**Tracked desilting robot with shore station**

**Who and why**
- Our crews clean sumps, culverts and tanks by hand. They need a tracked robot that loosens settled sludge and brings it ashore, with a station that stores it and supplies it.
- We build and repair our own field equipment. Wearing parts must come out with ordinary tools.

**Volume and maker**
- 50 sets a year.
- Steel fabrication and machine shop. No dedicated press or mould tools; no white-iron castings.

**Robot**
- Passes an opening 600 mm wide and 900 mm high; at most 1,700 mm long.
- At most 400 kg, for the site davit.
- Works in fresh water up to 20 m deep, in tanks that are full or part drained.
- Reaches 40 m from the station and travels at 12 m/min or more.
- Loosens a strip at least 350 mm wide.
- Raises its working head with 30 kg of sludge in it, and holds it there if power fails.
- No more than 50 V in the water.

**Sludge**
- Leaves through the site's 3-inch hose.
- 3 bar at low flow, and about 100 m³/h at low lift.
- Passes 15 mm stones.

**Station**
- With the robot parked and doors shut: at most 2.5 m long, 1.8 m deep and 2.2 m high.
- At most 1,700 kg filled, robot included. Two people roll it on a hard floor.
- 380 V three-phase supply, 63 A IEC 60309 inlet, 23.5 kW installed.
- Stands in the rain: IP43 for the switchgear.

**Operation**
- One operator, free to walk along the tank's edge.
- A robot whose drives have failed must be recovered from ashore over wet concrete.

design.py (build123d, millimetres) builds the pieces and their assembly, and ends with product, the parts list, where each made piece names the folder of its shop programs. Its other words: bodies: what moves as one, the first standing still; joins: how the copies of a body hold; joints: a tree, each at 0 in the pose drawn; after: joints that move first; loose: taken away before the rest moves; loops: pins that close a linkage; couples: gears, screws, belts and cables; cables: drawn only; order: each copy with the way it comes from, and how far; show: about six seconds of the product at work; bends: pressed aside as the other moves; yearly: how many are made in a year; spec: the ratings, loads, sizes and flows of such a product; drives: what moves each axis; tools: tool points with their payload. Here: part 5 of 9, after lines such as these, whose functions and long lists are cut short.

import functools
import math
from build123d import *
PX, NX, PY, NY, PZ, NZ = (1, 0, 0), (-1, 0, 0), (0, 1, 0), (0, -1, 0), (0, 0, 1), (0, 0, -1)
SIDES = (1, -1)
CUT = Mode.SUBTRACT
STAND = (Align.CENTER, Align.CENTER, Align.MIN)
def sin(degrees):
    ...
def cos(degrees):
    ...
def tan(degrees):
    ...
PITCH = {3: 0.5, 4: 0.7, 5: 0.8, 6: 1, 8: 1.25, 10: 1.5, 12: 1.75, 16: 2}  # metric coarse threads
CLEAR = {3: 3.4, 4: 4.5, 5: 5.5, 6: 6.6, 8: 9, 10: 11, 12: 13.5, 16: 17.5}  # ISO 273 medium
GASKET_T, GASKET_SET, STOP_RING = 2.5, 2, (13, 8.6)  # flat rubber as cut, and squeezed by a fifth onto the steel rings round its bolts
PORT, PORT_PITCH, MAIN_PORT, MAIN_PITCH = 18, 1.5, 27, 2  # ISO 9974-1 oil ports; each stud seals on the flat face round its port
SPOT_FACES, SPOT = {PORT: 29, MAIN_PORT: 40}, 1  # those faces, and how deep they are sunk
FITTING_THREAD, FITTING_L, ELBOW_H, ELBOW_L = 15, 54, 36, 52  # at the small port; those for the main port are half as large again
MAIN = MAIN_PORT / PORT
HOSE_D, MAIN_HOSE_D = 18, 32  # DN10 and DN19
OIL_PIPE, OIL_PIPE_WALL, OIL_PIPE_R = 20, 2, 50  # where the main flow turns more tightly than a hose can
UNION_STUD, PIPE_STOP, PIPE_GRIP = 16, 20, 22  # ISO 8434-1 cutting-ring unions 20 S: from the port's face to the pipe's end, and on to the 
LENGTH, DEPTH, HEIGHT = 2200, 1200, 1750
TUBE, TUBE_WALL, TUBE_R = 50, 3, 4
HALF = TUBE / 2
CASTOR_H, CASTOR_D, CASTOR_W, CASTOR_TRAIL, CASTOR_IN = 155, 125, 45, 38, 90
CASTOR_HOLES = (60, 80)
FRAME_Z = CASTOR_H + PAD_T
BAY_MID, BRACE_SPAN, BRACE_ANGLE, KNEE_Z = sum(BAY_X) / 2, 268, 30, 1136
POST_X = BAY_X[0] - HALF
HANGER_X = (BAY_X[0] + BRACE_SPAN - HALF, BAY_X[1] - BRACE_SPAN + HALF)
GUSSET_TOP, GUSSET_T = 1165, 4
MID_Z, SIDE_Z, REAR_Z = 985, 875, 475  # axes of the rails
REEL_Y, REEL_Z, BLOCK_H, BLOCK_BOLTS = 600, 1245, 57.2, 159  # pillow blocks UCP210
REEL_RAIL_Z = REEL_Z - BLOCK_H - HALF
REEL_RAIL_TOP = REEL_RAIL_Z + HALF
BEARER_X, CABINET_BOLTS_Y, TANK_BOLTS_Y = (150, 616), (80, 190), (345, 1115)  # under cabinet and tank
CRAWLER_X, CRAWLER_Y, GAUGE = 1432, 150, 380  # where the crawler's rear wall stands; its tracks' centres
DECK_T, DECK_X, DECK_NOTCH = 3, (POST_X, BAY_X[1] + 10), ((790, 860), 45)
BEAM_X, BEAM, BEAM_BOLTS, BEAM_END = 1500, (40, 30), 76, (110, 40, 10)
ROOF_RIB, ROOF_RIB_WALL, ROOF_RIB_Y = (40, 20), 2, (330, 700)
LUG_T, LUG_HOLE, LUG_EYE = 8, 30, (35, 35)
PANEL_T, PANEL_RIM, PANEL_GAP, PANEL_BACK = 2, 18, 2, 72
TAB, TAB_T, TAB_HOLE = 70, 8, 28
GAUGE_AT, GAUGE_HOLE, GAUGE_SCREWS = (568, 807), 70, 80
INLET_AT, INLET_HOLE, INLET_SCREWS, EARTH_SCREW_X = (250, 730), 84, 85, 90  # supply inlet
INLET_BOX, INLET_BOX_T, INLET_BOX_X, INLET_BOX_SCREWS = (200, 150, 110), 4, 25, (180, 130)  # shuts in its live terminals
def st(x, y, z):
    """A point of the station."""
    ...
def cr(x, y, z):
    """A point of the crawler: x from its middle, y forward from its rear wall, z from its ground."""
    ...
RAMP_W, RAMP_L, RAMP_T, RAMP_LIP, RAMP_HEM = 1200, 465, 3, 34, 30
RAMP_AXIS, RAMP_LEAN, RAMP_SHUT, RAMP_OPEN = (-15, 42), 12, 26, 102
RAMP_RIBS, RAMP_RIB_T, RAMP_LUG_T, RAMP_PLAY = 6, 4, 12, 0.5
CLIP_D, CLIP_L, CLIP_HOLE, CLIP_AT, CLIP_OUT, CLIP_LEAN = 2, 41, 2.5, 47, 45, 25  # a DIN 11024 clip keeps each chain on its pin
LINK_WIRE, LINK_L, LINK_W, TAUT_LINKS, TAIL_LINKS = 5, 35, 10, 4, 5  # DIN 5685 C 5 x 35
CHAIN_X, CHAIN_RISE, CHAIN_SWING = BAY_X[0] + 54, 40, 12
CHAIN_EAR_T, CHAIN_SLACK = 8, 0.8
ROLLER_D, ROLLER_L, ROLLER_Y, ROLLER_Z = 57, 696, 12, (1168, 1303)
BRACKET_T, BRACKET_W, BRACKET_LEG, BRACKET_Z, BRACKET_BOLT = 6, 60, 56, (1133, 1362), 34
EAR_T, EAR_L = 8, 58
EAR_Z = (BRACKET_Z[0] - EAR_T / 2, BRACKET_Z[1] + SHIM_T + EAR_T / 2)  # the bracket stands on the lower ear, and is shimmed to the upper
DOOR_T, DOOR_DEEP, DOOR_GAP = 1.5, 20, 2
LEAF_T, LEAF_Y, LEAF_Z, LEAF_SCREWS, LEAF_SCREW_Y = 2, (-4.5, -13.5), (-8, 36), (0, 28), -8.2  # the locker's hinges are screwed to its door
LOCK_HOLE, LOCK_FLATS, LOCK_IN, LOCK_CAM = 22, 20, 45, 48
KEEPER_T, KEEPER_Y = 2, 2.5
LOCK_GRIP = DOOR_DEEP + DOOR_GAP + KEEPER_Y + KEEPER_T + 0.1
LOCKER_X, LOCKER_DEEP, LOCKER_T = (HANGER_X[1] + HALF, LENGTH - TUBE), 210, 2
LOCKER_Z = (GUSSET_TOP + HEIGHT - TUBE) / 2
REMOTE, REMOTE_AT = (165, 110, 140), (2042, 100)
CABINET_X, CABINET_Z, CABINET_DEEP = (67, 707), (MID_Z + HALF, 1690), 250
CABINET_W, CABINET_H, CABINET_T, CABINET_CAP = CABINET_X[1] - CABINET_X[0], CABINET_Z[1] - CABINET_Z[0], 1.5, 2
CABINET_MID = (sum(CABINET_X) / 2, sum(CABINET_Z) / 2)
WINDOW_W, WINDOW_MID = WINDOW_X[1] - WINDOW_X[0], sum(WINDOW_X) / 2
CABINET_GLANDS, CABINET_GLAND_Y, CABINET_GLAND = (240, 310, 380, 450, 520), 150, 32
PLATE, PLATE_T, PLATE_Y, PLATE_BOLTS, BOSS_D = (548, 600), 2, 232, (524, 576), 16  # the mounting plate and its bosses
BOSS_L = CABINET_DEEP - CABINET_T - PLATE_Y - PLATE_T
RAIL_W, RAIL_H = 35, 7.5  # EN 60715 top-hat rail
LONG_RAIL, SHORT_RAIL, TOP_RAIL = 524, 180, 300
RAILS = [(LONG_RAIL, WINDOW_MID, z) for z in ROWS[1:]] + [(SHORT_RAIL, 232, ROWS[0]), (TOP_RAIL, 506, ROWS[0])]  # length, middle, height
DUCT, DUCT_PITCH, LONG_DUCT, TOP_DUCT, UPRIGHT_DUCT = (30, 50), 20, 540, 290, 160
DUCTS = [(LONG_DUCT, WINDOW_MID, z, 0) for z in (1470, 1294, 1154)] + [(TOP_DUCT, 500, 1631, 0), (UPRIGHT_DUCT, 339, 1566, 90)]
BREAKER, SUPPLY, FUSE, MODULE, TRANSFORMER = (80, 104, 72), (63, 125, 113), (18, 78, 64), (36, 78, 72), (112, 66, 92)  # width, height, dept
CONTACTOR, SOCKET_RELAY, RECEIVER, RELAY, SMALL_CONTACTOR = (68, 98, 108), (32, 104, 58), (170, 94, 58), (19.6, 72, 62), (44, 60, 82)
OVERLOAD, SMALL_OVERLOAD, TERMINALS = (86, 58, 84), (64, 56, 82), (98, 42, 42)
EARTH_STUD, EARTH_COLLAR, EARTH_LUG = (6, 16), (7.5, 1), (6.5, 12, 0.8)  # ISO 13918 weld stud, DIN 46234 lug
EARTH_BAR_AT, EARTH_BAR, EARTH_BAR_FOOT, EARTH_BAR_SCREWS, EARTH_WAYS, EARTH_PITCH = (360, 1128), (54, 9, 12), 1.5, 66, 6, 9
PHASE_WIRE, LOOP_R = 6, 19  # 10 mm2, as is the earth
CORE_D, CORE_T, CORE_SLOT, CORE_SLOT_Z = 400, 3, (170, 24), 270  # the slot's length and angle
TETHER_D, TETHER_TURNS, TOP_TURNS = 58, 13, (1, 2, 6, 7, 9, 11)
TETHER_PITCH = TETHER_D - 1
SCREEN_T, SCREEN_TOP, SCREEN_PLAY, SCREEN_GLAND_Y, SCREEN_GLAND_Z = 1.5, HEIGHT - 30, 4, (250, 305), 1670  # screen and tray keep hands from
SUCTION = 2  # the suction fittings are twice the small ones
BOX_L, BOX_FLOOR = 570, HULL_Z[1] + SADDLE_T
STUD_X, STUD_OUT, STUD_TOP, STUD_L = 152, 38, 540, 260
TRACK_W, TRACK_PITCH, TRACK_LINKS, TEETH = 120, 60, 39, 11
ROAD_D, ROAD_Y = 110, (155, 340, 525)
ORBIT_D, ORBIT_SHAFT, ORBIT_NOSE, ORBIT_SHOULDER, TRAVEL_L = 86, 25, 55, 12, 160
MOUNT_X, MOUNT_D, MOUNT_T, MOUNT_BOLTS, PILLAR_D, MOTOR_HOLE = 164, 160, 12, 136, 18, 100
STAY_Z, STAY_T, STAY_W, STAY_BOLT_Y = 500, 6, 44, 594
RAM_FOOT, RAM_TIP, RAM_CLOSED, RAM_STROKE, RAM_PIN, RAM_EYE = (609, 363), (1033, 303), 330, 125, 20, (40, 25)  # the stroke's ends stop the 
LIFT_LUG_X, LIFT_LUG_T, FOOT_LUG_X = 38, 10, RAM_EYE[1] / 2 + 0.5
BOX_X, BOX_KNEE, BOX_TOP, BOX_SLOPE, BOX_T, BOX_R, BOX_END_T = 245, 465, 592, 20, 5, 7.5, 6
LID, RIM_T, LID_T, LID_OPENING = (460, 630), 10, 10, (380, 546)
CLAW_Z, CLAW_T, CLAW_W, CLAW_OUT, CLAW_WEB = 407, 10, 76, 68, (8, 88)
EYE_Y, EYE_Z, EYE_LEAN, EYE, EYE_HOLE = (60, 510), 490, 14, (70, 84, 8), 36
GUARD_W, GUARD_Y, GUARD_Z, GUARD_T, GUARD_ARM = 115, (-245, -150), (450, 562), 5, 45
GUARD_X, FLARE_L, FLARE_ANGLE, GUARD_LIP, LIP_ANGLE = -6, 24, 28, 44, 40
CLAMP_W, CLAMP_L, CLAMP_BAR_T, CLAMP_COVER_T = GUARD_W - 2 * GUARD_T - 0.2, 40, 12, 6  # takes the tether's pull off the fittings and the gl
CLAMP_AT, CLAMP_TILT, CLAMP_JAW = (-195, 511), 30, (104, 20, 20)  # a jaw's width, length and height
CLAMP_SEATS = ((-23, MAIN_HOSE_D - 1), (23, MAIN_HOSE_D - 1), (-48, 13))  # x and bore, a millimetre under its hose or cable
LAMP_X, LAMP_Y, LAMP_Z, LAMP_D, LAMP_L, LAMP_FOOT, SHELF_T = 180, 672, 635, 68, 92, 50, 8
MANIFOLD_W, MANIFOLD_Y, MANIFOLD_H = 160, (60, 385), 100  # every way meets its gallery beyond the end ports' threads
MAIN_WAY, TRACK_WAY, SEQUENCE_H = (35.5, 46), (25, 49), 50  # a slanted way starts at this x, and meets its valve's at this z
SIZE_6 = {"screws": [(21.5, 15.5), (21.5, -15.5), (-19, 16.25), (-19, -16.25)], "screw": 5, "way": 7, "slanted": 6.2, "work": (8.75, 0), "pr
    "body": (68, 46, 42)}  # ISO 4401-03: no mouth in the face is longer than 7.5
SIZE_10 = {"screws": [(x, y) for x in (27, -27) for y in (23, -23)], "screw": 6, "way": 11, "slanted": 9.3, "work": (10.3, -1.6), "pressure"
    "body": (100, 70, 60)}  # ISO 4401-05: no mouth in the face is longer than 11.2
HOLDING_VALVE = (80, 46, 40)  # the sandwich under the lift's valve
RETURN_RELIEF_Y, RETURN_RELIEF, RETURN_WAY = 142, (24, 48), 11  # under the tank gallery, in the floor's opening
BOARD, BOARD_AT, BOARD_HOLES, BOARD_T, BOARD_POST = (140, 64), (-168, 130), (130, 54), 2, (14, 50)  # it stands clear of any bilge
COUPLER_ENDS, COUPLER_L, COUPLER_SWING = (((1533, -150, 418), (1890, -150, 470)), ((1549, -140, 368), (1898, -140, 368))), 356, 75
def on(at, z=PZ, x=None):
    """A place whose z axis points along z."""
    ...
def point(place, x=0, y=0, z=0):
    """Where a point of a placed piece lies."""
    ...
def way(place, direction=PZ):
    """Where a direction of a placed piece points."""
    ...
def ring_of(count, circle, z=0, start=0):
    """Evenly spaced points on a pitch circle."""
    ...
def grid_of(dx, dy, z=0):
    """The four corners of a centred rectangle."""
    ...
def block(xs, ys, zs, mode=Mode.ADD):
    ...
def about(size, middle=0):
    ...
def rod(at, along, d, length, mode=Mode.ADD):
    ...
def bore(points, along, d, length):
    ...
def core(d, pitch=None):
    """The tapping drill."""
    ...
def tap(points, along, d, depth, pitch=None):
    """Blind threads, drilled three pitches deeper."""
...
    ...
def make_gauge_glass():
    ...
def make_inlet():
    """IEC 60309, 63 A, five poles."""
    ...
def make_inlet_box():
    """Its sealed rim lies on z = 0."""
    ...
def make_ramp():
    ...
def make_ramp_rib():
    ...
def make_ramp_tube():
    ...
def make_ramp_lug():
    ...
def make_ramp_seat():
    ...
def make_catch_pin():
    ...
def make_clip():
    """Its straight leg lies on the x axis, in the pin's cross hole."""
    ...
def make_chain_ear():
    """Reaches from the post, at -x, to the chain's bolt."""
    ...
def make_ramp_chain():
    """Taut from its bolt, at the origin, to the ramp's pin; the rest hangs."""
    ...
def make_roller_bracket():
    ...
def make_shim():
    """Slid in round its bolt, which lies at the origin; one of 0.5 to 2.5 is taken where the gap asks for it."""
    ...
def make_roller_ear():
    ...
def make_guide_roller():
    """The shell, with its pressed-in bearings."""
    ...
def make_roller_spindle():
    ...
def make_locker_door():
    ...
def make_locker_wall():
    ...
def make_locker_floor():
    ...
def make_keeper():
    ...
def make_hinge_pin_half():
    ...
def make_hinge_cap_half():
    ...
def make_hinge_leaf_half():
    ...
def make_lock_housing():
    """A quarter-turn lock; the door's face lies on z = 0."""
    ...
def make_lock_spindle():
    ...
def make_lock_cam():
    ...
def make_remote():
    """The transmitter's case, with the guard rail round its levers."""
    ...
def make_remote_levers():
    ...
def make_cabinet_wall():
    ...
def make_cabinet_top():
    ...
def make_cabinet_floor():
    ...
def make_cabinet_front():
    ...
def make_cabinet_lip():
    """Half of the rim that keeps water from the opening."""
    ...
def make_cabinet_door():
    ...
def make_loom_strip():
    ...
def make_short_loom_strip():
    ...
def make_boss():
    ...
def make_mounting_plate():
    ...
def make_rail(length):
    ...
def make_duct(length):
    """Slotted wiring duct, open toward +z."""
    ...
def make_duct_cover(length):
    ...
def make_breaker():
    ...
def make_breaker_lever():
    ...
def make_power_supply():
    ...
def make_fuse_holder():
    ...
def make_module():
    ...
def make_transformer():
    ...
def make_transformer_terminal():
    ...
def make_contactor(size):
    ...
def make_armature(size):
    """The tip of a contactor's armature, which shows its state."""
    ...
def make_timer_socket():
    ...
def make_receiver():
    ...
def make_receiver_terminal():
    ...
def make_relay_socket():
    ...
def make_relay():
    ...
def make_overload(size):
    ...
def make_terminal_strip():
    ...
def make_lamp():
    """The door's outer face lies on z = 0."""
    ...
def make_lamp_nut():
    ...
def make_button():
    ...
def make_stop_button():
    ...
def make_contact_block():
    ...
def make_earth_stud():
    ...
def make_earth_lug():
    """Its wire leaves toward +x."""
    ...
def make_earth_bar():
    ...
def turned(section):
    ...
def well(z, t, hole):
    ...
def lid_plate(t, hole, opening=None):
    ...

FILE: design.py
def make_lid_gasket():
    with BuildPart() as gasket:
        lid_plate(GASKET_T, STOP_RING[0] + 0.3, LID_OPENING)
    return gasket.part


def make_lid():
    with BuildPart() as lid:
        lid_plate(LID_T, CLEAR[8])
    return lid.part


def make_claw():
    """Takes a tie stud; the wall lies on y = 0."""
    half = CLAW_W / 2
    with BuildPart() as claw:
        extrude(outline((-half, 0), (half, 0), (half, CLAW_OUT - 26), (half - 18, CLAW_OUT), (18 - half, CLAW_OUT), (-half, CLAW_OUT - 10)), CLAW_T)
        bore([(0, STUD_OUT, 0)], PZ, CLEAR[16], CLAW_T)
    return claw.part


def make_claw_web():
    t, high = CLAW_WEB
    with BuildPart() as web:
        extrude(outline((0, 0), (CLAW_OUT - 26, 0), (CLAW_OUT - 26, 10), (10, high), (0, high), plane=Plane.YZ), t / 2, both=True)
    return web.part


def make_lifting_eye():
    width, high, t = EYE
    with BuildPart() as eye:
        extrude(outline((-width / 2, 0), (width / 2, 0), (width / 2, high, width / 2 - 1), (-width / 2, high, width / 2 - 1), plane=Plane.YZ), t)
        bore([(0, 0, high - width / 2)], PX, EYE_HOLE, t)
    return eye.part


def make_guard():
    (mouth, back), (low, high), half = GUARD_Y, GUARD_Z, GUARD_W / 2
    with BuildPart() as guard:
        extrude(folded([(half, low), (half, high), (-half, high), (-half, low)], GUARD_T, BOX_R, Plane.XZ), -mouth)
        extrude(outline((back, high), (back, high - 30), (back + 40, low + GUARD_ARM, 20), (0, low + GUARD_ARM), (0, high), plane=Plane.YZ), half, both=True, mode=CUT)
    return guard.part


def make_flare():
    """Keeps the hoses off the guard's edge."""
    half = GUARD_W / 2 - BOX_R
    with BuildPart() as flare:
        extrude(outline((-half, 0), (half, 0), (half + 6, FLARE_L, 5), (-half - 6, FLARE_L, 5)), GUARD_T)
    return flare.part


def make_guard_lip():
    """Rises from the guard's rear edge, over the hoses' fittings."""
    half = GUARD_W / 2 - BOX_R
    with BuildPart() as lip:
        extrude(outline((-half, 0), (half, 0), (half, GUARD_LIP, 10), (-half, GUARD_LIP, 10)), -GUARD_T)
    return lip.part


def make_clamp_bar():
    with BuildPart() as bar:
        block(about(CLAMP_W, GUARD_X), about(CLAMP_L), (0, CLAMP_BAR_T))
        bore([(0, 0, 0)], PZ, 10, CLAMP_BAR_T)
    return bar.part


def make_clamp_jaw():
    """Two of them close round both hoses and the cable."""
    width, length, high = CLAMP_JAW
    with BuildPart() as jaw:
        block(about(width, GUARD_X), about(length), (0, high))
        for x, d in CLAMP_SEATS:
            bore([(x, -length / 2, 0)], PY, d, length)
        bore([(0, 0, 0)], PZ, CLEAR[10], high)
    return jaw.part


def make_clamp_cover():
    with BuildPart() as cover:
        block(about(CLAMP_JAW[0], GUARD_X), about(CLAMP_L), (0, CLAMP_COVER_T))
        bore([(0, 0, 0)], PZ, CLEAR[10], CLAMP_COVER_T)
    return cover.part


def make_lamp_shelf():
    with BuildPart() as shelf:
        extrude(outline((-20, 0), (20, 0), (22, LAMP_Y - BOX_L + 22, 16), (-22, LAMP_Y - BOX_L + 22, 16)), -SHELF_T)
        bore([(0, LAMP_Y - BOX_L, 0)], NZ, CLEAR[8], SHELF_T)
    return shelf.part


def make_work_lamp():
    front, back = LAMP_L / 2, -LAMP_L / 2
    section = [(0, back - 16), (8, back - 16), (8, back), (20, back), (20, back + 8), (LAMP_D / 2 - 7, back + 8, 3), (LAMP_D / 2 - 7, front - 26),
        (LAMP_D / 2, front - 26, 1),
               (LAMP_D / 2, front, 2), (LAMP_D / 2 - 7, front), (LAMP_D / 2 - 7, front - 8), (0, front - 8)]
    with BuildPart() as lamp:
        revolve(outline(*section), Axis.Y)
        rod((0, 0, -LAMP_FOOT), PZ, 24, LAMP_FOOT - 20)
        bore([(0, 0, -LAMP_FOOT)], PZ, 8, 14)
    return lamp.part


def make_lamp_glass():
    with BuildPart() as glass:
        rod((0, LAMP_L / 2 - 8, 0), PY, LAMP_D - 14, 5)
    return glass.part


def make_foot_lug():
    y, z = RAM_FOOT
    with BuildPart() as lug:
        extrude(outline((BOX_L, BOX_FLOOR + 4), (y + 22, z - 22, 18), (y + 22, z + 20, 18), (BOX_L, z + 55), plane=Plane.YZ), LIFT_LUG_T / 2, both=True)
        bore([(-LIFT_LUG_T / 2, y, z)], PX, RAM_PIN + 0.2, LIFT_LUG_T)
    return lug.part


def make_stay_tab():
    with BuildPart() as tab:
        extrude(outline((-STAY_W / 2, BOX_L), (STAY_W / 2, BOX_L), (STAY_W / 2, STAY_BOLT_Y + 16, 8), (-STAY_W / 2, STAY_BOLT_Y + 16, 8)), -MOUNT_T)
        bore([(0, STAY_BOLT_Y, 0)], NZ, 8, MOUNT_T)
    return tab.part


POST, POST_THREAD = [(0, 0), (BOARD_POST[0], 0), (*BOARD_POST, 0.5), (0, BOARD_POST[1])], 10


def make_board_post():
    with BuildPart() as post:
        turn(POST)
        tap([(0, 0, BOARD_POST[1])], NZ, 4, POST_THREAD)
    return post.part


def make_terminal_board():
    """The laminate. Its layout adds a screw terminal of 14 ways for the tether, one of two ways for each coil and lamp, and the coils' diodes."""
    with BuildPart() as board:
        block(about(BOARD[0]), about(BOARD[1]), (0, BOARD_T))
        bore(grid_of(*BOARD_HOLES), PZ, 4.3, BOARD_T)
    return board.part


@functools.cache
def drilled(d, depth, thread=None, thread_depth=0):
    """The room that a drill leaves, and the tap after it."""
    mouth = [(d, thread_depth), (thread, thread_depth), (thread, -4)] if thread else [(d, -4)]
    return turned([(0, -4), (0, depth + d / 2 / tan(59)), (d, depth), *mouth])


def make_manifold():
    """Hard anodised, since its underside lies in the water."""
    with BuildPart() as manifold:
        block(about(MANIFOLD_W), MANIFOLD_Y, (0, MANIFOLD_H))
        add([on(at, along) * drilled(d, depth) for at, along, d, depth in manifold_ways()], mode=CUT)
        add([on(at, along) * drilled(core(d, pitch), depth + 3 * (pitch or PITCH[d]), d, depth) for at, along, d, depth, pitch in manifold_threads()], mode=CUT)
        for d, ports in MANIFOLD_PORTS.items():
            with Locations(*ports):
                Cylinder(SPOT_FACES[d] / 2, SPOT, align=STAND, mode=CUT)
    return manifold.part


def make_manifold_gasket():
    with BuildPart() as gasket:
        block(about(MANIFOLD_W), MANIFOLD_Y, (0, GASKET_T))
        well(0, GASKET_T, STOP_RING[0] + 0.3)
    return gasket.part


def spool_valve(size, sides):
    length, width, height = size["body"]
    block(about(length), about(width), (0, height))
    bore([(*at, 0) for at in size["screws"]], PZ, CLEAR[size["screw"]], height)
    bore([(*at, 0) for at in (size["pressure"], size["tank"], size["work"], (-size["work"][0], size["work"][1]))], PZ, size["way"], height / 2)
    for s in sides:
        rod((s * length / 2, 0, height / 2 + 2), (s, 0, 0), height - 2, 1.5 * height)  # a coil
        block(about(28, s * (length + height) / 2), about(28), (height / 2, height + 30))  # and its plug, EN 175301-803


def make_valve():
    with BuildPart() as valve:
        spool_valve(SIZE_6, SIDES)
    return valve.part


def make_pump_valve():
    with BuildPart() as valve:
        spool_valve(SIZE_10, (-1,))
    return valve.part


def make_sequence_valve():
    """Lies under the slurry pump's valve. It passes oil on only while tracks, rotor and lift have 120 bar, and no more than 2,800 rpm take."""
    length, width, _ = SIZE_10["body"]
    x, y = SIZE_10["work"]
    with BuildPart() as valve:
        block(about(length), about(width), (0, SEQUENCE_H))
        for s in SIDES:
            rod((s * length / 2, 0, SEQUENCE_H / 2), (s, 0, 0), 32, 50)  # the caps of its two cartridges
        bore([(*at, 0) for at in SIZE_10["screws"]], PZ, CLEAR[SIZE_10["screw"]], SEQUENCE_H)
        bore([(*at, 0) for at in (SIZE_10["pressure"], SIZE_10["tank"], (x, y), (-x, y))], PZ, SIZE_10["way"], SEQUENCE_H)
    return valve.part


def make_lock_valve():
    """Lies under the lift's valve. Its two seats shut the cylinder's oil in, until pressure on the other side opens them."""
    length, width, height = HOLDING_VALVE
    x, y = SIZE_6["work"]
    with BuildPart() as valve:
        block(about(length), about(width), (0, height))
        for s in SIDES:
            hexagon((s * length / 2, 0, height / 2), (s, 0, 0), 22, 6)  # the plugs over its two poppets
        bore([(*at, 0) for at in SIZE_6["screws"]], PZ, CLEAR[SIZE_6["screw"]], height)
        bore([(*at, 0) for at in (SIZE_6["pressure"], SIZE_6["tank"], (x, y), (-x, y))], PZ, SIZE_6["way"], height)
    return valve.part


def make_return_relief():
    """Shut in work, when the return stands at 15 to 35 bar. If the return is blocked it blows off under the box, before any shaft seal does."""
    d, length = RETURN_RELIEF
    with BuildPart() as valve:
        rod((0, 0, 0), NZ, PORT, FITTING_THREAD)
        hexagon((0, 0, 0), PZ, d, 12)
        turn([(0, 12), (d - 1, 12), (d - 1, length, 1), (0, length)])
        bore([(0, 0, -FITTING_THREAD)], PZ, RETURN_WAY, FITTING_THREAD + 10)  # up to its seat
        bore([(0, 0, length)], NZ, 14, length - 20)  # the outlet
    return valve.part


def make_feed_pipe():
    out, drop, back = FEED_LEGS
    with BuildPart() as tube:
        bent_pipe(OIL_PIPE, OIL_PIPE_WALL, OIL_PIPE_R, (0, out), (drop, out), (drop, out - back))
    return tube.part


def make_coupler():
    """Plug (toward -z) and socket as coupled, each with its adaptor, swivel nut and hose ferrule."""
    end = COUPLER_L / 2
    tail = [(35, end - 52), (39, end - 52, 1), (39, end, 1), (19, end)]
    ribs = [corner for z in (-14, -3, 8) for corner in ((46, z), (50, z, 1), (50, z + 6, 1), (46, z + 6))]
    with BuildPart() as coupler:
        turn([(d, -z, *c) for d, z, *c in tail[::-1]] + [(35, -30), (38, -30), (38, -17), (46, -17), *ribs, (46, 20), (44, 20), (44, 52), (35, 52)] + tail)
        hexagon((0, 0, -30), NZ, 41, 42)  # the plug's body
        hexagon((0, 0, 52), PZ, 41, 18)  # the socket's
        for s in SIDES:
            hexagon((0, 0, s * (end - 78)), (0, 0, s), 36, 23)
            hexagon((0, 0, s * 74), (0, 0, s), 41, 15)
        bore([(0, 0, -end)], PZ, MAIN_HOSE_D, COUPLER_L)
    return coupler.part


def copies(piece, places):
    return [place * piece for place in places]


# Words for the product's description


def every(name, count):
    return [f"{name}-{k + 1}" for k in range(count)]


def made(folder, material, finish, **more):
    return {"folder": folder, "material": material, "finish": finish, **more}


def bought(name, material, finish, grams, *threads, **more):
    return {"bought": name, "material": material, "finish": finish, "grams": grams, **({"threads": list(threads)} if threads else {}), **more}


def standard(name, finish="zinc steel"):
    return {"bought": name, "finish": finish}


def female(d, at, along, length, pitch=None):
    return {"male": False, "d": d, "pitch": pitch or PITCH[d], "from": list(at), "to": [a + length * b for a, b in zip(at, along)]}


def male(d, at, along, length, pitch=None):
    return {**female(d, at, along, length, pitch), "male": True}


def joined(how, first, *others):
    return [[other, first, how] for other in others]


def paired(how, firsts, seconds):
    return [[a, b, how] for a, b in zip(firsts, seconds)]


def hinge(name, base, at, axis, **more):
    """A hinge that moves the body of the same name."""
    return {"name": name, "type": "hinge", "on": base, "moves": name, "at": list(at), "axis": list(axis), **more}


def put(copies, side=None, travel=100, **more):
    return {"put": list(copies), **({"from": list(side), "travel": travel} if side else {}), **more}


def group(name, *steps):
    return {"group": name, "steps": list(steps)}


def cable(d, finish, *through):
    return {"d": d, "finish": finish, "through": [[body, list(at), list(heading)] for body, at, heading in through]}


def leaves(body, place, k=1, elbow=False, sign=1):
    """Where a hose leaves a fitting."""
    tip, heading = ((ELBOW_L * k, 0, ELBOW_H * k), PX) if elbow else ((0, 0, FITTING_L * k), PZ)
    return body, point(place, *tip), [sign * v for v in way(place, heading)]


def enters(body, place, k=1, elbow=False):
    return leaves(body, place, k, elbow, -1)


STEEL, SHEET, STAINLESS = "mild steel S235", "steel DC01", "stainless steel 304"
SLATE, YELLOW, WHITE, GREY, DARK = "#3a4050 paint", "#d9a406 paint", "#d5d6d0 paint", "#8f98a5 paint", "#3c3d3e paint"
BRIGHT, RUBBER = "stainless steel", "black rubber"
FITTING = bought("hose fitting DN10, straight, stud M18 x 1.5 with captive seal (ISO 9974-2), 250 bar", "steel", "zinc steel", 120, male(PORT, (0, 0, 0), NZ, FITTING_THREAD, PORT_PITCH))
ELBOW = {**FITTING, "bought": "hose fitting DN10, adjustable elbow, stud M18 x 1.5 with seal and retaining ring, 250 bar"}
BULKHEAD_TAIL = bought("sealed bulkhead nut with a hose tail DN10, M18 x 1.5", "steel", "zinc steel", 120, female(PORT, (0, 0, 0), PZ, FITTING_THREAD, PORT_PITCH))
MAIN_FITTING = bought("hose fitting DN19, straight, stud M27 x 2 with captive seal (ISO 9974-2), 210 bar", "steel", "zinc steel", 380,
    male(MAIN_PORT, (0, 0, 0), NZ, FITTING_THREAD * MAIN, MAIN_PITCH))
MAIN_ELBOW = {**MAIN_FITTING, "bought": "hose fitting DN19, adjustable elbow, stud M27 x 2 with seal and retaining ring, 210 bar"}
MAIN_STUD = male(MAIN_PORT, (0, 0, 0), NZ, UNION_STUD, MAIN_PITCH)
PIPE_UNION = bought("cutting-ring union ISO 8434-1 20 S, stud M27 x 2 with captive seal (ISO 9974-2), 400 bar", "stainless steel", BRIGHT, 230, MAIN_STUD)


def oil_port(at, inward, k=1):
    return female(PORT * k, at, inward, (FITTING_THREAD + 1) * k, PORT_PITCH if k == 1 else MAIN_PITCH)


def gland(d, grams, thread=8):
    return bought(f"brass cable gland M{d} x 1.5, IP68", "brass", "nickel", grams, male(d, (0, 0, 0), NZ, thread, 1.5))


CASTOR = "heavy swivel castor with brake, 125 x 45 polyurethane on iron, plate 100 x 85, 500 kg"
GAUGE_NAME = "panel pressure gauge 63, glycerine filled, 0 to 250 bar, G1/4 at the back"
UNCLIPPED, UNHOOKED = {"left clip": CLIP_OUT, "right clip": CLIP_OUT}, {"left chain": CHAIN_SWING, "right chain": CHAIN_SWING}
GUIDE = "conveyor roller 57 x 696, zinc plated, spindle with M12 ends"
REMOTE_NAME = "industrial radio transmitter, two levers, stop button"
HINGE_PIN_HALF = bought("weld-on pin hinge for doors, 10 across, 50 long", STEEL, "steel", 19)
HINGE_CAP_HALF = {**HINGE_PIN_HALF, "grams": 11}
LOCK = "quarter-turn cabinet lock M22, wing handle, cam 48"
LOCK_HOUSING = bought(LOCK, "zinc", "chrome", 50, male(LOCK_HOLE, (0, 0, 0), NZ, 20, 1.5))
LOCK_SPINDLE = bought(LOCK, "zinc", "chrome", 45, female(5, (0, 0, -LOCK_GRIP - 2.8), PZ, 13))
LOCK_TONGUE = bought("cam 48 for a quarter-turn lock, 8 square", "steel", "zinc steel", 20)
LOCK_NUT = bought("lock nut M22 x 1.5", "steel", "zinc steel", 9, female(LOCK_HOLE, (0, 0, 0), PZ, 4, 1.5))
GLAND_NUT = bought("brass lock nut M32 x 1.5", "brass", "nickel", 14, female(CABINET_GLAND, (0, 0, 0), PZ, 4, 1.5))
BREAKER_NAME = "circuit breaker, three poles, D 63 A, 400 V, with 30 mA earth-leakage trip"
TRANSFORMER_NAME = "control transformer 380 V to 220 V, 150 VA, with its fuses"
CONTACTOR_NAME, SMALL_CONTACTOR_NAME = "contactor, three poles, 40 A AC-3, coil 220 V", "contactor, three poles, 9 A AC-3, coil 220 V"
RECEIVER_NAME, RELAY_NAME = "industrial radio receiver 24 V, 6 proportional and 8 switched outputs, with stop channel", "plug-in relay 24 V, 5 A, with rail socket"
PANEL_THREAD, COLLAR_THREAD = male(22, (0, 0, 0), NZ, 20, 1), female(22, (0, 0, 0), PZ, 16, 1)
BLOCK_NAME = "cast iron bearing unit UCP210 for a shaft of 50"

WORM_NAME = "self-locking worm gearbox 075, 60 to 1, with a friction torque limiter set to 280 N m and its motor 1.1 kW 380 V 1400 rpm"
UNION_NAME, SLIP_NAME = "two-passage rotary oil union with a sealed socket for an inner pipe of 16, M27 x 2, 200 bar", "sealed slip ring, 16 ways of 10 A, M27 x 2 spigot"
MAIN_NAME = "three-phase motor 22 kW 380 V 43 A 1470 rpm, frame 180L, feet and flange"
OIL_PUMP_NAME = "axial piston oil pump 45 cm3, SAE B, 250 bar, its pressure compensator set to 160 bar"
SWIVEL_NOSE = male(MAIN_PORT, (0, 0, 0), NZ, 22, MAIN_PITCH)
SUCTION_FITTING = bought("suction hose fitting DN32, M36 x 2", "steel", "zinc steel", 800, male(PORT * SUCTION, (0, 0, 0), NZ, FITTING_THREAD * SUCTION, MAIN_PITCH))
TRAVEL_NAME = "orbital oil motor 250 cm3, SAE A flange, keyed shaft 25, side ports, cross-port relief 110 bar, 300 N m"
ORBIT_END = female(8, (0, 0, ORBIT_NOSE), NZ, 18)
KEY_8 = bought("key DIN 6885 A, 8 by 7, 32 long, hardened and tempered to 40 HRC", "stainless steel 420", BRIGHT, 13)
CASSETTE, ROTOR_CASSETTE = [f"cassette mud seal {size}, 7 wide, three NBR lips on its own hardened stainless sleeve" for size in ("25 in 47", "30 in 52")]
TRACKS = ("right", "left")
ROLLER_NAMES = [f"{side} roller {k}" for side in TRACKS for k in (1, 2, 3)]
WHEEL_NAMES = ROLLER_NAMES + [f"{side} idler" for side in TRACKS]
WHEEL_COPIES = every("Track roller", 6) + every("Idler", 2)
GEAR_NAME = "gear oil motor 19 cm3, SAE A flange, keyed shaft 20, rear ports, overrun check valve, backed shaft seal for 100 bar, 42 N m at 160 bar, 3000 rpm"
FACE_SEAL_NAME = "bellows mechanical seal 25, EN 12756, silicon carbide on ceramic, NBR"
RAM_NAME = "welded double-acting oil cylinder, bore 40, rod 25, stroke 125, eyes for pins of 20, ports M18 x 1.5, 180 bar"
ROTOR_NAME = "orbital oil motor 200 cm3, SAE A flange, keyed shaft 25, end ports, cross-port relief 115 bar, 300 N m"
LAMP_NAME = "underwater LED work lamp 24 V 12 W, IP68"

BLACK, HOSE, CLOTH = "black plastic", "#2c2c2e rubber", "#1d1e20 rubber"
EARTH = "#9ab81e plastic"
PHASES = ("#d8c020 plastic", "#1c9a50 plastic", "#d02828 plastic")
TRAVEL_HOSE_D, TETHER_CABLE_D = 14, 14
TRAVEL_BOWS = ((55, 168, 195, (0.5, -0.3, -1)), (-4, 170, 190, (0.3, -0.3, -1)), (-2, 220, 175, (-0.4, -0.4, -1)), (-50, 215, 190, (-0.2, -0.4, -1)))  # past the motor's pipes
SLEEVE_BEND, SLEEVE_END = st(1849, -125, 1036), st(1978, -100, 792)
TIES = ((SLEEVE_BEND, (0.5, 0, -0.87)), (SLEEVE_END, (0.2, 0.1, -1)))
REEL_TIES = ((2, 29), (2, -49), (6, -34), (7, 25), (7, -9), (9, 40), (11, 48), (11, -2))  # which turn, and how far up the reel's front
TERMINAL_Y = PLATE_Y - RAIL_H - 14
LOOM_START, LOOM_END = (WINDOW_MID - LONG_DUCT / 2 - 12, TERMINAL_Y, DUCTS[1][2]), (160, -118, 14)  # in the cabinet, and on its door
CONTROL_PAIRS = [  # device, size and side of both ends
    ((TRANSFORMER_AT, TRANSFORMER, -1), (SOCKET_AT, SOCKET_RELAY, 1)), ((MODULES_AT[1], MODULE, -1), (CONTROL_RELAY_AT, SMALL_CONTACTOR, 1)),
    ((MODULES_AT[0], MODULE, -1), (SOCKET_AT, SOCKET_RELAY, 1)), ((SOCKET_AT, SOCKET_RELAY, -1), (SMALL_CONTACTORS_AT[2], SMALL_CONTACTOR, 1)),
    *[((MODULES_AT[1], MODULE, -1), (place, CONTACTOR, 1)) for place in CONTACTORS_AT],
    ((SUPPLY_AT, SUPPLY, -1), (RECEIVER_AT, RECEIVER, 1)), ((SUPPLY_AT, SUPPLY, -1), (CONTROL_RELAY_AT, SMALL_CONTACTOR, 1)),
        ((SOCKET_AT, SOCKET_RELAY, -1), (CONTROL_RELAY_AT, SMALL_CONTACTOR, 1)),
    ((CONTROL_RELAY_AT, SMALL_CONTACTOR, -1), (TERMINALS_AT, TERMINALS, 1)), ((RECEIVER_AT, RECEIVER, 1), (TERMINALS_AT, TERMINALS, 1)),
]
PROPORTIONAL = 6  # the receiver's first outputs go straight to the coils of tracks and rotor
TETHER_RELAYS, RADIO_REEL, RADIO_PRESSURE = RELAYS_AT[:5], RELAYS_AT[5:7], RELAYS_AT[7]  # its other eight work these
DOOR_START, DOOR_STOP, DOOR_REEL, TANK_RELAY, DELTA_RELAY = *RELAYS_AT[8:10], RELAYS_AT[10:12], *RELAYS_AT[12:]
SMALL_POLES = ((0, (-1, 0, 1)), (0, (1, 0, -1)), (1, (-1, 0, 1)))  # each small contactor's overload relay, and the poles it takes there; the second crosses two phases
RUN = 440
RUN_TURN, RUN_ROLLER, RUN_REEL = 360 * RUN / (TEETH * TRACK_PITCH), math.degrees(2 * RUN / ROAD_D), math.degrees(RUN / (CORE_D / 2 + 2.5 * TETHER_D))


def shore(x, y, z, heading):
    return "station", st(x, y, z), heading


def aboard(x, y, z, heading, body="crawler"):
    return body, cr(x, y, z), heading


def via(body, place, x, y, z, heading):
    """A point of a cable, given in a piece's own coordinates."""
    return body, point(place, x, y, z), way(place, heading)


def terminal(place, size, side, x=0):
    """A device's upper (1) or lower (-1) terminal, with the nearest slot of the duct on that side."""
    middle, row = place.position.X, place.position.Z - FRAME_Z
    length, duct_x, duct_z, _ = min((duct for duct in DUCTS[:4] if side * (duct[2] - row) > 0), key=lambda duct: abs(duct[2] - row))
    first = duct_x - DUCT_PITCH * (length // DUCT_PITCH - 2) / 2
    slot = first + DUCT_PITCH * round((middle + x - first) / DUCT_PITCH)
    reach = size[0] / 2 - 2
    return min(max(slot, middle - reach), middle + reach), row + side * size[1] / 2, slot, duct_z, side


def lead(end, toward, lane):
    """From a terminal through its slot, and then along the duct."""
    x, z, slot, duct_z, side = end
    return [shore(x, TERMINAL_Y, z, (0, 0, side)), shore(slot, TERMINAL_Y, duct_z - side * DUCT[0] / 2, (0, 0, side)),
        shore(slot + 8 * toward, lane, duct_z, (toward, 0, 0))]


def wire(start, end, finish, k=0):
    """From terminal to terminal inside the ducts, and round their right ends where it changes row."""
    lane, right, toward = TERMINAL_Y + 3 * (k % 7 - 3), WINDOW_MID + LONG_DUCT / 2, 1 if end[2] > start[2] else -1
    if start[3] != end[3]:
        out = lead(start, 1, lane) + [shore(right, lane, start[3], PX), shore(right + 26, lane, (start[3] + end[3]) / 2, NZ)]
        back = lead(end, 1, lane) + [shore(right, lane, end[3], PX)]
    else:
        count = 2 if start[2] == end[2] else 3
        out, back = lead(start, toward, lane)[:count], lead(end, -toward, lane)[:count]
    return cable(2.6, finish, *out, *[(body, at, [-v for v in heading]) for body, at, heading in back[::-1]])


def from_stud(k, sign=1):
    """Where an earth wire leaves its lug."""
    return via("cabinet door" if k == 2 else "station", EARTHS[k], 17, 0, EARTH_COLLAR[1] + 3.6, (sign, 0, 0))


def through_coupler(k):
    return [via(f"coupler {k + 1}", COUPLERS[k], 0, 0, s * COUPLER_L / 2, NZ) for s in SIDES]


def tie(at, along, d=TETHER_D, body="station"):
    """A cable tie round a bundle."""
    place = Location(Plane(at, z_dir=along))
    return cable(4, "white plastic", *[via(body, place * Rot(0, 0, 90 * k), d / 2 + 1, 0, 0, PY) for k in range(5)])


def reel_tie(k, angle):
    r = CORE_D / 2 + 2.5 * TETHER_D - 8
    return tie(st(BAY_MID + TETHER_PITCH * (k - (TETHER_TURNS - 1) / 2), REEL_Y - r * cos(angle), REEL_Z + r * sin(angle)), (0, sin(angle), cos(angle)), body="reel")


def through_clamp(k):
    return [via("crawler", CLAMP, CLAMP_SEATS[k][0], y, 0, PY) for y in about(CLAMP_L)]


def through_screen(k):
    return [via("station", SCREEN_GLANDS[k], 0, 0, z, PZ) for z in (-12, 36)]


def spare_turn(place):
    """One turn in a wire that runs along -y."""
    return [via("station", place * Rot(0, 53, 0), LOOP_R * (cos(a) - 1), -LOOP_R * sin(a), a / 45, (-sin(a), -cos(a), 0)) for a in range(0, 361, 90)]


def strip(k):
    """A way of the terminal strip: 0 to 13 for the tether, then the vent valve, the tank's thermostat, its float switch, and the 24 V for those two."""
    return terminal(TERMINALS_AT, TERMINALS, 1, 5.2 * (k - 8.5))


def from_bar(k):
    """Where an earth wire leaves the earth bar, and comes forward over the rail."""
    x = EARTH_PITCH * (k - (EARTH_WAYS - 1) / 2)
    return [via("station", EARTH_BAR_PLACE, x, -EARTH_BAR[1] / 2, EARTH_BAR[2] / 2, (0, -1, 0.8)), via("station", EARTH_BAR_PLACE, x, -40, 40, (0, -1, 0.5))]


def slack_turn(front, low, rear, sag):
    """A loose turn of the tether, which hangs below the reel."""
    r = CORE_D / 2 + 2.45 * TETHER_D
    return cable(TETHER_D, CLOTH, shore(front, REEL_Y, REEL_Z + r, NY), shore(front, REEL_Y - r, REEL_Z, NZ),
        shore(low, REEL_Y - 40, REEL_Z - r - sag, (rear - front, 600, 0)),
                 shore(rear, REEL_Y + r, REEL_Z, PZ), shore(rear, REEL_Y, REEL_Z + r, NY))


if __name__ == "__main__":
    assembly = Compound(children=[
        *copies(make_sill(), [on(st(HALF, y, HALF), NY) for y in FACES_Y]),  # Sill
        on(st(HALF, FACES_Y[0], HEIGHT - HALF), PY) * make_front_top_rail(),  # Front top rail-1
        on(st(HALF, FACES_Y[1], HEIGHT - HALF), PY) * make_rear_top_rail(),  # Rear top rail-1
        *copies(make_beam_sleeve(), [on(st(x, y, HEIGHT - HALF), z) for y, z in ((TUBE, NY), (DEPTH - TUBE, PY)) for x in about(BEAM_BOLTS, BEAM_X)]),  # Beam sleeve
        *copies(make_block_sleeve(), [on(st(x, y, REEL_RAIL_Z - HALF)) for x in HANGER_X for y in about(BLOCK_BOLTS, REEL_Y)]),  # Block sleeve
        *copies(make_corner_post(), [on(st(x, y, HALF), z, PZ) for y in FACES_Y for x, z in ((HALF, PY), (LENGTH - HALF, NY))]),  # Corner post
        *copies(make_inner_post(), [on(st(x, y, TUBE), PY, PZ) for x, y in zip((POST_X, HANGER_X[0]), FACES_Y)]),  # Inner post
        *copies(make_hanger(), [on(st(x, HALF, KNEE_Z), z, PZ) for x, z in zip(HANGER_X, (NY, PY))]),  # Hanger
        *copies(make_brace(), [on(st(x, HALF, KNEE_Z), (0, s, 0), (-s * cos(BRACE_ANGLE), 0, -sin(BRACE_ANGLE))) for x, s in zip(HANGER_X, SIDES)]),  # Brace
        *copies(make_gusset(), [on(st(x - s * HALF, GUSSET_T / 2, KNEE_Z), (0, s, 0), (-s, 0, 0)) for x, s in zip(HANGER_X, SIDES)]),  # Gusset
        on(st(TUBE, HALF, MID_Z)) * make_front_rail(),  # Front rail-1
        *copies(make_rear_rail(), [on(st(TUBE, DEPTH - HALF, z)) for z in (REAR_Z, MID_Z)]),  # Rear rail
        on(st(HANGER_X[1], DEPTH - HALF, REEL_RAIL_Z - HALF), PY, PZ) * make_rear_hanger(),  # Rear hanger-1
        on(st(HANGER_X[1] + HALF, DEPTH - HALF, REEL_RAIL_Z)) * make_rear_tie(),  # Rear tie-1
        *copies(make_cross_tube(), [on(st(x, TUBE, z), PZ, PY) for x, z in CROSS_TUBES]),  # Cross tube
        on(st(LENGTH - TUBE + BEAM[1] / 2, TUBE, REEL_RAIL_TOP - BEAM[0] / 2), PX, PY) * make_shelf_tube(),  # Shelf tube-1
        *copies(make_bearer(), [on(st(x, TUBE, MID_Z), PZ, PY) for x in BEARER_X]),  # Bearer
        *copies(make_boss(), [on(st(x, y, MID_Z + HALF - BOSS_L)) for x in BEARER_X for y in CABINET_BOLTS_Y + TANK_BOLTS_Y]),  # Bearer boss
        *copies(make_reel_rail(), [on(st(x, TUBE, REEL_RAIL_Z), PZ, PY) for x in HANGER_X]),  # Reel rail
        *copies(make_tab(), TABS),  # Tab
        *copies(make_lifting_lug(), [on(st(x, y, HEIGHT), (0, -s, 0), (s, 0, 0)) for y in (-LUG_T / 2, DEPTH + LUG_T / 2) for x, s in ((0, 1), (LENGTH, -1))]),  # Lifting lug
        *copies(make_castor_pad(), CASTORS),  # Castor pad
        on(st(sum(DECK_X) / 2, DEPTH / 2, TUBE)) * make_deck(),  # Deck-1
        *copies(make_roof_rib(), [on(st(HANGER_X[0] + HALF, y, HEIGHT - ROOF_RIB[1] / 2)) for y in ROOF_RIB_Y]),  # Roof rib
        *copies(make_roof(), [on(st(LENGTH / 2, DEPTH / 2, HEIGHT), PZ, side) for side in (PX, NX)]),  # Roof
        on(st(BEAM_X, TUBE + BEAM_END[2], HEIGHT - TUBE + BEAM[1] / 2), PZ, PY) * make_roof_beam(),  # Roof beam-1
        *copies(make_beam_end(), [on(st(BEAM_X, y, HEIGHT - HALF), (0, s, 0), (-s, 0, 0)) for y, s in zip((TUBE, DEPTH - TUBE), SIDES)]),  # Beam end
        *copies(make_button_screw(10, 60), [on(st(x, y, HEIGHT - HALF), z) for y, z in ((0, NY), (DEPTH, PY)) for x in about(BEAM_BOLTS, BEAM_X)]),  # Beam screw
        *copies(make_castor_plate(), CASTORS),  # Castor plate
        *copies(make_castor_fork(), CASTORS),  # Castor fork
        *copies(make_castor_wheel(), [castor * on((-CASTOR_TRAIL, 0, CASTOR_D / 2 - CASTOR_H), PY) for castor in CASTORS]),  # Castor wheel
        *copies(make_castor_tyre(), [castor * on((-CASTOR_TRAIL, 0, CASTOR_D / 2 - CASTOR_H), PY) for castor in CASTORS]),  # Castor tyre
        *copies(make_bolt(8, 12), [castor * on(p, NZ) for castor in CASTORS for p in grid_of(*CASTOR_HOLES, -4)]),  # Castor bolt
        GAUGE_OPENING[2] * PROUD * make_gauge_panel(),  # Gauge panel-1
        VENT_OPENING[2] * PROUD * make_vent_panel(),  # Vent panel-1
        REAR_OPENINGS[0][2] * PROUD * make_fan_panel(),  # Fan panel-1
        REAR_OPENINGS[1][2] * PROUD * make_inlet_panel(),  # Inlet panel-1
        REAR_OPENINGS[2][2] * PROUD * make_tank_panel(),  # Tank panel-1
        DRIVE_OPENING[2] * PROUD * make_drive_panel(),  # Drive panel-1
        *copies(make_side_panel(), [middle * PROUD for _, _, middle in SIDE_OPENINGS]),  # Side panel
        *copies(make_bolt(8, 10), [tab * on((TAB_HOLE, TAB_HOLE, -PANEL_T), NZ) for tab in TABS]),  # Panel screw
        GAUGE_PLACE * make_gauge_case(),  # Gauge case-1
        GAUGE_PLACE * make_gauge_dial(),  # Gauge dial-1
        GAUGE_PLACE * make_gauge_glass(),  # Gauge glass-1
        *copies(make_nut(3), [GAUGE_PLACE * on(p, NZ) for p in ring_of(3, GAUGE_SCREWS, -PANEL_T, 90)]),  # Gauge nut
        *copies(make_pan_screw(3, 8), [GAUGE_PLACE * Pos(p) for p in ring_of(3, GAUGE_SCREWS, 2, 90)]),  # Gauge screw
        INLET_PLACE * make_inlet(),  # Supply inlet-1
        *copies(make_nut(4), [INLET_PLACE * on(p, NZ) for p in grid_of(INLET_SCREWS, INLET_SCREWS, -PANEL_T)]),  # Inlet nut
        *copies(make_pan_screw(4, 12), [INLET_PLACE * Pos(p) for p in grid_of(INLET_SCREWS, INLET_SCREWS, 6)]),  # Inlet screw
        INLET_BOX_PLACE * make_inlet_box(),  # Inlet box-1
        *copies(make_pan_screw(4, 12), [INLET_PLACE * Pos(INLET_BOX_X + x, y, 0) for x, y, _ in grid_of(*INLET_BOX_SCREWS)]),  # Inlet screw
        RAMP * make_ramp(),  # Ramp-1
        *copies(make_ramp_rib(), [RAMP * Pos((RAMP_W - RAMP_RIB_T) * (k / (RAMP_RIBS - 1) - 0.5), 0, 0) for k in range(RAMP_RIBS)]),  # Ramp rib
        RAMP * on((-RAMP_W / 2, 0, 0), PX) * make_ramp_tube(),  # Ramp tube-1
        *copies(make_catch_pin(), CATCH_PINS),  # Catch pin
        *copies(make_clip(), [pin * Pos(0, 0, RAMP_RIB_T + CLIP_AT) * side for pin, side in zip(CATCH_PINS, (TURNED_OVER, Pos()))]),  # Chain clip
        *copies(make_ramp_lug(), [on(st(x, *RAMP_AXIS)) for x in about(RAMP_W + 2 * RAMP_PLAY + RAMP_LUG_T, BAY_MID)]),  # Ramp lug
        *copies(make_ramp_seat(), [on(st(x, *RAMP_AXIS)) for x in about(GAUGE, CRAWLER_X)]),  # Ramp seat
        *copies(make_cap_screw(12, 50), [on(st(BAY_MID - s * (RAMP_W / 2 + RAMP_PLAY + RAMP_LUG_T), *RAMP_AXIS), (-s, 0, 0)) for s in SIDES]),  # Ramp pivot
        *copies(make_chain_ear(), [anchor * on((0, 0, -(LINK_WIRE + CHAIN_EAR_T) / 2), (0, 0, s), (s, 0, 0)) for anchor, s in zip(ANCHORS, SIDES)]),  # Chain ear
        *copies(make_bolt(8, 25), [anchor * Pos(0, 0, LINK_WIRE / 2 + 0.3) for anchor in ANCHORS]),  # Chain bolt
        *copies(make_nut(8), [anchor * on((0, 0, -LINK_WIRE / 2 - CHAIN_EAR_T), NZ) for anchor in ANCHORS]),  # Chain nut
        *copies(make_ramp_chain(), ANCHORS),  # Ramp chain
        *copies(make_roller_ear(), [on(st(x + s * HALF, ROLLER_Y, z), (0, 0, -s), (-s, 0, 0)) for x, s in zip(HANGER_X, SIDES) for z in EAR_Z]),  # Roller ear
        *copies(make_roller_bracket(), BRACKETS),  # Roller bracket
        *copies(make_shim(), [on(point(bracket, BRACKET_BOLT, 0, BRACKET_Z[1]), PZ, PY) for bracket in BRACKETS]),  # Shim
        *copies(make_bolt(10, 35), [bracket * Pos(BRACKET_BOLT, 0, z) for bracket in BRACKETS for z in (BRACKET_Z[0] + BRACKET_T, EAR_Z[1] + EAR_T / 2)]),  # Bracket bolt
        *copies(make_nut(10), [bracket * on((BRACKET_BOLT, 0, z), NZ) for bracket in BRACKETS for z in (EAR_Z[0] - EAR_T / 2, BRACKET_Z[1] - BRACKET_T)]),  # Bracket nut
        *copies(make_guide_roller(), ROLLERS),  # Guide roller
        *copies(make_roller_spindle(), ROLLERS),  # Roller spindle
        *copies(make_nut(12), [bracket * on((BRACKET_T, 0, z), PX) for bracket in BRACKETS for z in ROLLER_Z]),  # Spindle nut
        on(st(sum(LOCKER_X) / 2, 0, GUSSET_TOP)) * make_locker_floor(),  # Locker floor-1
        on(st(sum(LOCKER_X) / 2, 0, GUSSET_TOP)) * make_locker_wall(),  # Locker wall-1
        on(st(LOCKER_X[0], KEEPER_Y + KEEPER_T, LOCKER_Z), NY) * make_keeper(),  # Keeper-1
        LOCKER_PLACE * make_locker_door(),  # Locker door-1
        *copies(make_hinge_pin_half(), LOCKER_HINGE_PLACES),  # Locker hinge pin
        *copies(make_hinge_leaf_half(), LOCKER_LEAVES),  # Locker hinge cap
        *copies(make_pan_screw(3, 8), [hole * Pos(0, 0, LEAF_T) for hole in LEAF_HOLES]),  # Gauge screw
        *copies(make_nut(3), [hole * BEHIND for hole in LEAF_HOLES]),  # Gauge nut
        LOCKER_LOCK * make_lock_housing(),  # Locker lock-1
        LOCKER_LOCK * Rot(0, 0, -90) * make_lock_spindle(),  # Locker spindle-1
        LOCKER_LOCK * Rot(0, 0, -90) * make_lock_cam(),  # Locker cam-1
        LOCKER_LOCK * on((0, 0, -LOCK_GRIP - 3), NZ) * make_pan_screw(5, 10),  # Locker cam screw-1
        LOCKER_LOCK * on((0, 0, -DOOR_T), NZ) * make_thin_nut(LOCK_HOLE),  # Locker lock nut-1
        on(st(*REMOTE_AT, GUSSET_TOP)) * make_remote(),  # Remote-1
        on(st(*REMOTE_AT, GUSSET_TOP + 0.7 * REMOTE[2])) * make_remote_levers(),  # Remote levers-1
        CABINET * make_cabinet_wall(),  # Cabinet wall-1
        CABINET * Pos(0, 0, CABINET_H / 2 - CABINET_CAP) * make_cabinet_top(),  # Cabinet top-1
        CABINET * Pos(0, 0, -CABINET_H / 2) * make_cabinet_floor(),  # Cabinet floor-1
        CABINET * make_cabinet_front(),  # Cabinet front-1
        *copies(make_cabinet_lip(), [on(st(WINDOW_MID, 0, CABINET_MID[1]), NY, (s, 0, 0)) for s in SIDES]),  # Cabinet lip
        *copies(make_boss(), [PLATE_PLACE * Pos(p) for p in grid_of(*PLATE_BOLTS, -PLATE_T - BOSS_L)]),  # Boss
        *copies(make_hinge_pin_half(), CABINET_HINGE_PLACES),  # Cabinet hinge pin
        *copies(make_bolt(6, 12), [on(st(x, y, CABINET_Z[0] + CABINET_CAP)) for x in BEARER_X for y in CABINET_BOLTS_Y]),  # Cabinet bolt
        *copies(make_bolt(8, 25), [CABINET * place for place in WALL_BOLTS]),  # Chain bolt
        *copies(make_nut(8), [CABINET * place * on((0, 0, -CABINET_T), NZ) for place in WALL_BOLTS]),  # Chain nut
        *copies(make_wall_plug(), [CABINET * place for place in WALL_PLUGS]),  # Wall plug
        *copies(make_gland(CABINET_GLAND), [*GLANDS, INLET_GLAND, *SCREEN_GLANDS]),  # Cabinet gland
        *copies(make_thin_nut(CABINET_GLAND), [place * on((0, 0, -CABINET_CAP), NZ) for place in GLANDS] + [INLET_GLAND * on((0, 0, -INLET_BOX_T), NZ)]),  # Gland nut
        *copies(make_thin_nut(CABINET_GLAND), [place * on((0, 0, -SCREEN_T), NZ) for place in SCREEN_GLANDS]),  # Gland nut
        PLATE_PLACE * make_mounting_plate(),  # Mounting plate-1
        *copies(make_cap_screw(6, 12), [PLATE_PLACE * Pos(p) for p in grid_of(*PLATE_BOLTS)]),  # Plate screw
        *copies(make_rail(LONG_RAIL), [on_plate(x, z) for _, x, z in RAILS[:3]]),  # Long rail
        on_plate(*RAILS[3][1:]) * make_rail(SHORT_RAIL),  # Short rail-1
        on_plate(*RAILS[4][1:]) * make_rail(TOP_RAIL),  # Upper rail-1
        *copies(make_pan_screw(4, 8), [on_plate(x, z, 1) for x, z in PLATE_SCREWS]),  # Rail screw
        *copies(make_duct(LONG_DUCT), [on_plate(x, z) for _, x, z, _ in DUCTS[:3]]),  # Long duct
        on_plate(*DUCTS[3][1:3]) * make_duct(TOP_DUCT),  # Upper duct-1
        on_plate(*DUCTS[4][1:3]) * Rot(0, 0, 90) * make_duct(UPRIGHT_DUCT),  # Upright duct-1
        *copies(make_nut(4), [on_plate(x, z, -PLATE_T) * TURNED_OVER for x, z in PLATE_SCREWS + DUCT_SCREWS + EARTH_BAR_HOLES]),  # Inlet nut

        EARTH_BAR_PLACE * make_earth_bar(),  # Earth bar-1
        *copies(make_pan_screw(4, 8), [on_plate(x, z, EARTH_BAR_FOOT) for x, z in EARTH_BAR_HOLES]),  # Rail screw
        *copies(make_pan_screw(4, 8), [on_plate(x, z, 1.5) for x, z in DUCT_SCREWS]),  # Rail screw
        *copies(make_duct_cover(LONG_DUCT), [on_plate(x, z) for _, x, z, _ in DUCTS[:3]]),  # Long duct cover
        on_plate(*DUCTS[3][1:3]) * make_duct_cover(TOP_DUCT),  # Upper duct cover-1
        on_plate(*DUCTS[4][1:3]) * Rot(0, 0, 90) * make_duct_cover(UPRIGHT_DUCT),  # Upright duct cover-1
        BREAKER_AT * make_breaker(),  # Main breaker-1
        BREAKER_AT * make_breaker_lever(),  # Breaker lever-1
        SUPPLY_AT * make_power_supply(),  # Power supply-1
        *copies(make_fuse_holder(), FUSES_AT),  # Fuse holder
        MODULES_AT[0] * make_module(),  # Phase monitor-1
        MODULES_AT[1] * make_module(),  # Star-delta timer-1
        TRANSFORMER_AT * make_transformer(),  # Transformer-1
        *copies(make_transformer_terminal(), [TRANSFORMER_AT * Rot(0, 0, angle) for angle in (0, 180)]),  # Transformer terminal
        *copies(make_contactor(CONTACTOR), CONTACTORS_AT),  # Contactor
        *copies(make_armature(CONTACTOR), CONTACTORS_AT),  # Armature
        SOCKET_AT * make_timer_socket(),  # Stop relay-1
        RECEIVER_AT * make_receiver(),  # Receiver-1
        *copies(make_receiver_terminal(), [RECEIVER_AT * Rot(0, 0, angle) for angle in (0, 180)]),  # Receiver terminal
        *copies(make_relay_socket(), RELAYS_AT),  # Relay socket
        *copies(make_relay(), RELAYS_AT),  # Relay
        CONTROL_RELAY_AT * make_contactor(SMALL_CONTACTOR),  # Valve contactor-1
        *copies(make_contactor(SMALL_CONTACTOR), SMALL_CONTACTORS_AT),  # Small contactor
        *copies(make_armature(SMALL_CONTACTOR), SMALL_CONTACTORS_AT),  # Small armature
        *copies(make_overload(OVERLOAD), OVERLOADS_AT),  # Overload relay
        SMALL_OVERLOADS_AT[0] * make_overload(SMALL_OVERLOAD),  # Small overload relay-1
        SMALL_OVERLOADS_AT[1] * make_overload(SMALL_OVERLOAD),  # Fan overload relay-1
        TERMINALS_AT * make_terminal_strip(),  # Terminal strip-1
        CABINET_PLACE * make_cabinet_door(),  # Cabinet door-1
        STRIPS[0] * make_loom_strip(),  # Loom strip-1
        STRIPS[1] * make_short_loom_strip(),  # Short loom strip-1
        *copies(make_hinge_cap_half(), CABINET_HINGE_PLACES),  # Cabinet hinge cap
        CABINET_LOCK * make_lock_housing(),  # Cabinet lock-1
        CABINET_LOCK * BEHIND * make_thin_nut(LOCK_HOLE),  # Locker lock nut-2
        CABINET_LOCK * Rot(0, 0, -90) * make_lock_spindle(),  # Cabinet spindle-1
        CABINET_LOCK * Rot(0, 0, -90) * make_lock_cam(),  # Cabinet cam-1
        CABINET_LOCK * on((0, 0, -LOCK_GRIP - 3), NZ) * make_pan_screw(5, 10),  # Locker cam screw-2
        RED_LAMP * make_lamp(),  # Red lamp-1
        *copies(make_lamp(), GREEN_LAMPS),  # Green lamp
        *copies(make_lamp_nut(), [place * BEHIND for place in (RED_LAMP, *GREEN_LAMPS)]),  # Lamp nut
        *copies(make_button(), BUTTONS),  # Push button
        STOP_BUTTON * make_stop_button(),  # Stop button-1
        *copies(make_contact_block(), [place * BEHIND for place in (*BUTTONS, STOP_BUTTON)]),  # Contact block
        *copies(make_earth_stud(), EARTHS[:4]),  # Earth stud
        EARTH_SCREW * make_button_screw(6, 16),  # Earth screw-1
        *copies(make_earth_lug(), [place * Pos(0, 0, EARTH_COLLAR[1]) for place in EARTHS]),  # Earth lug
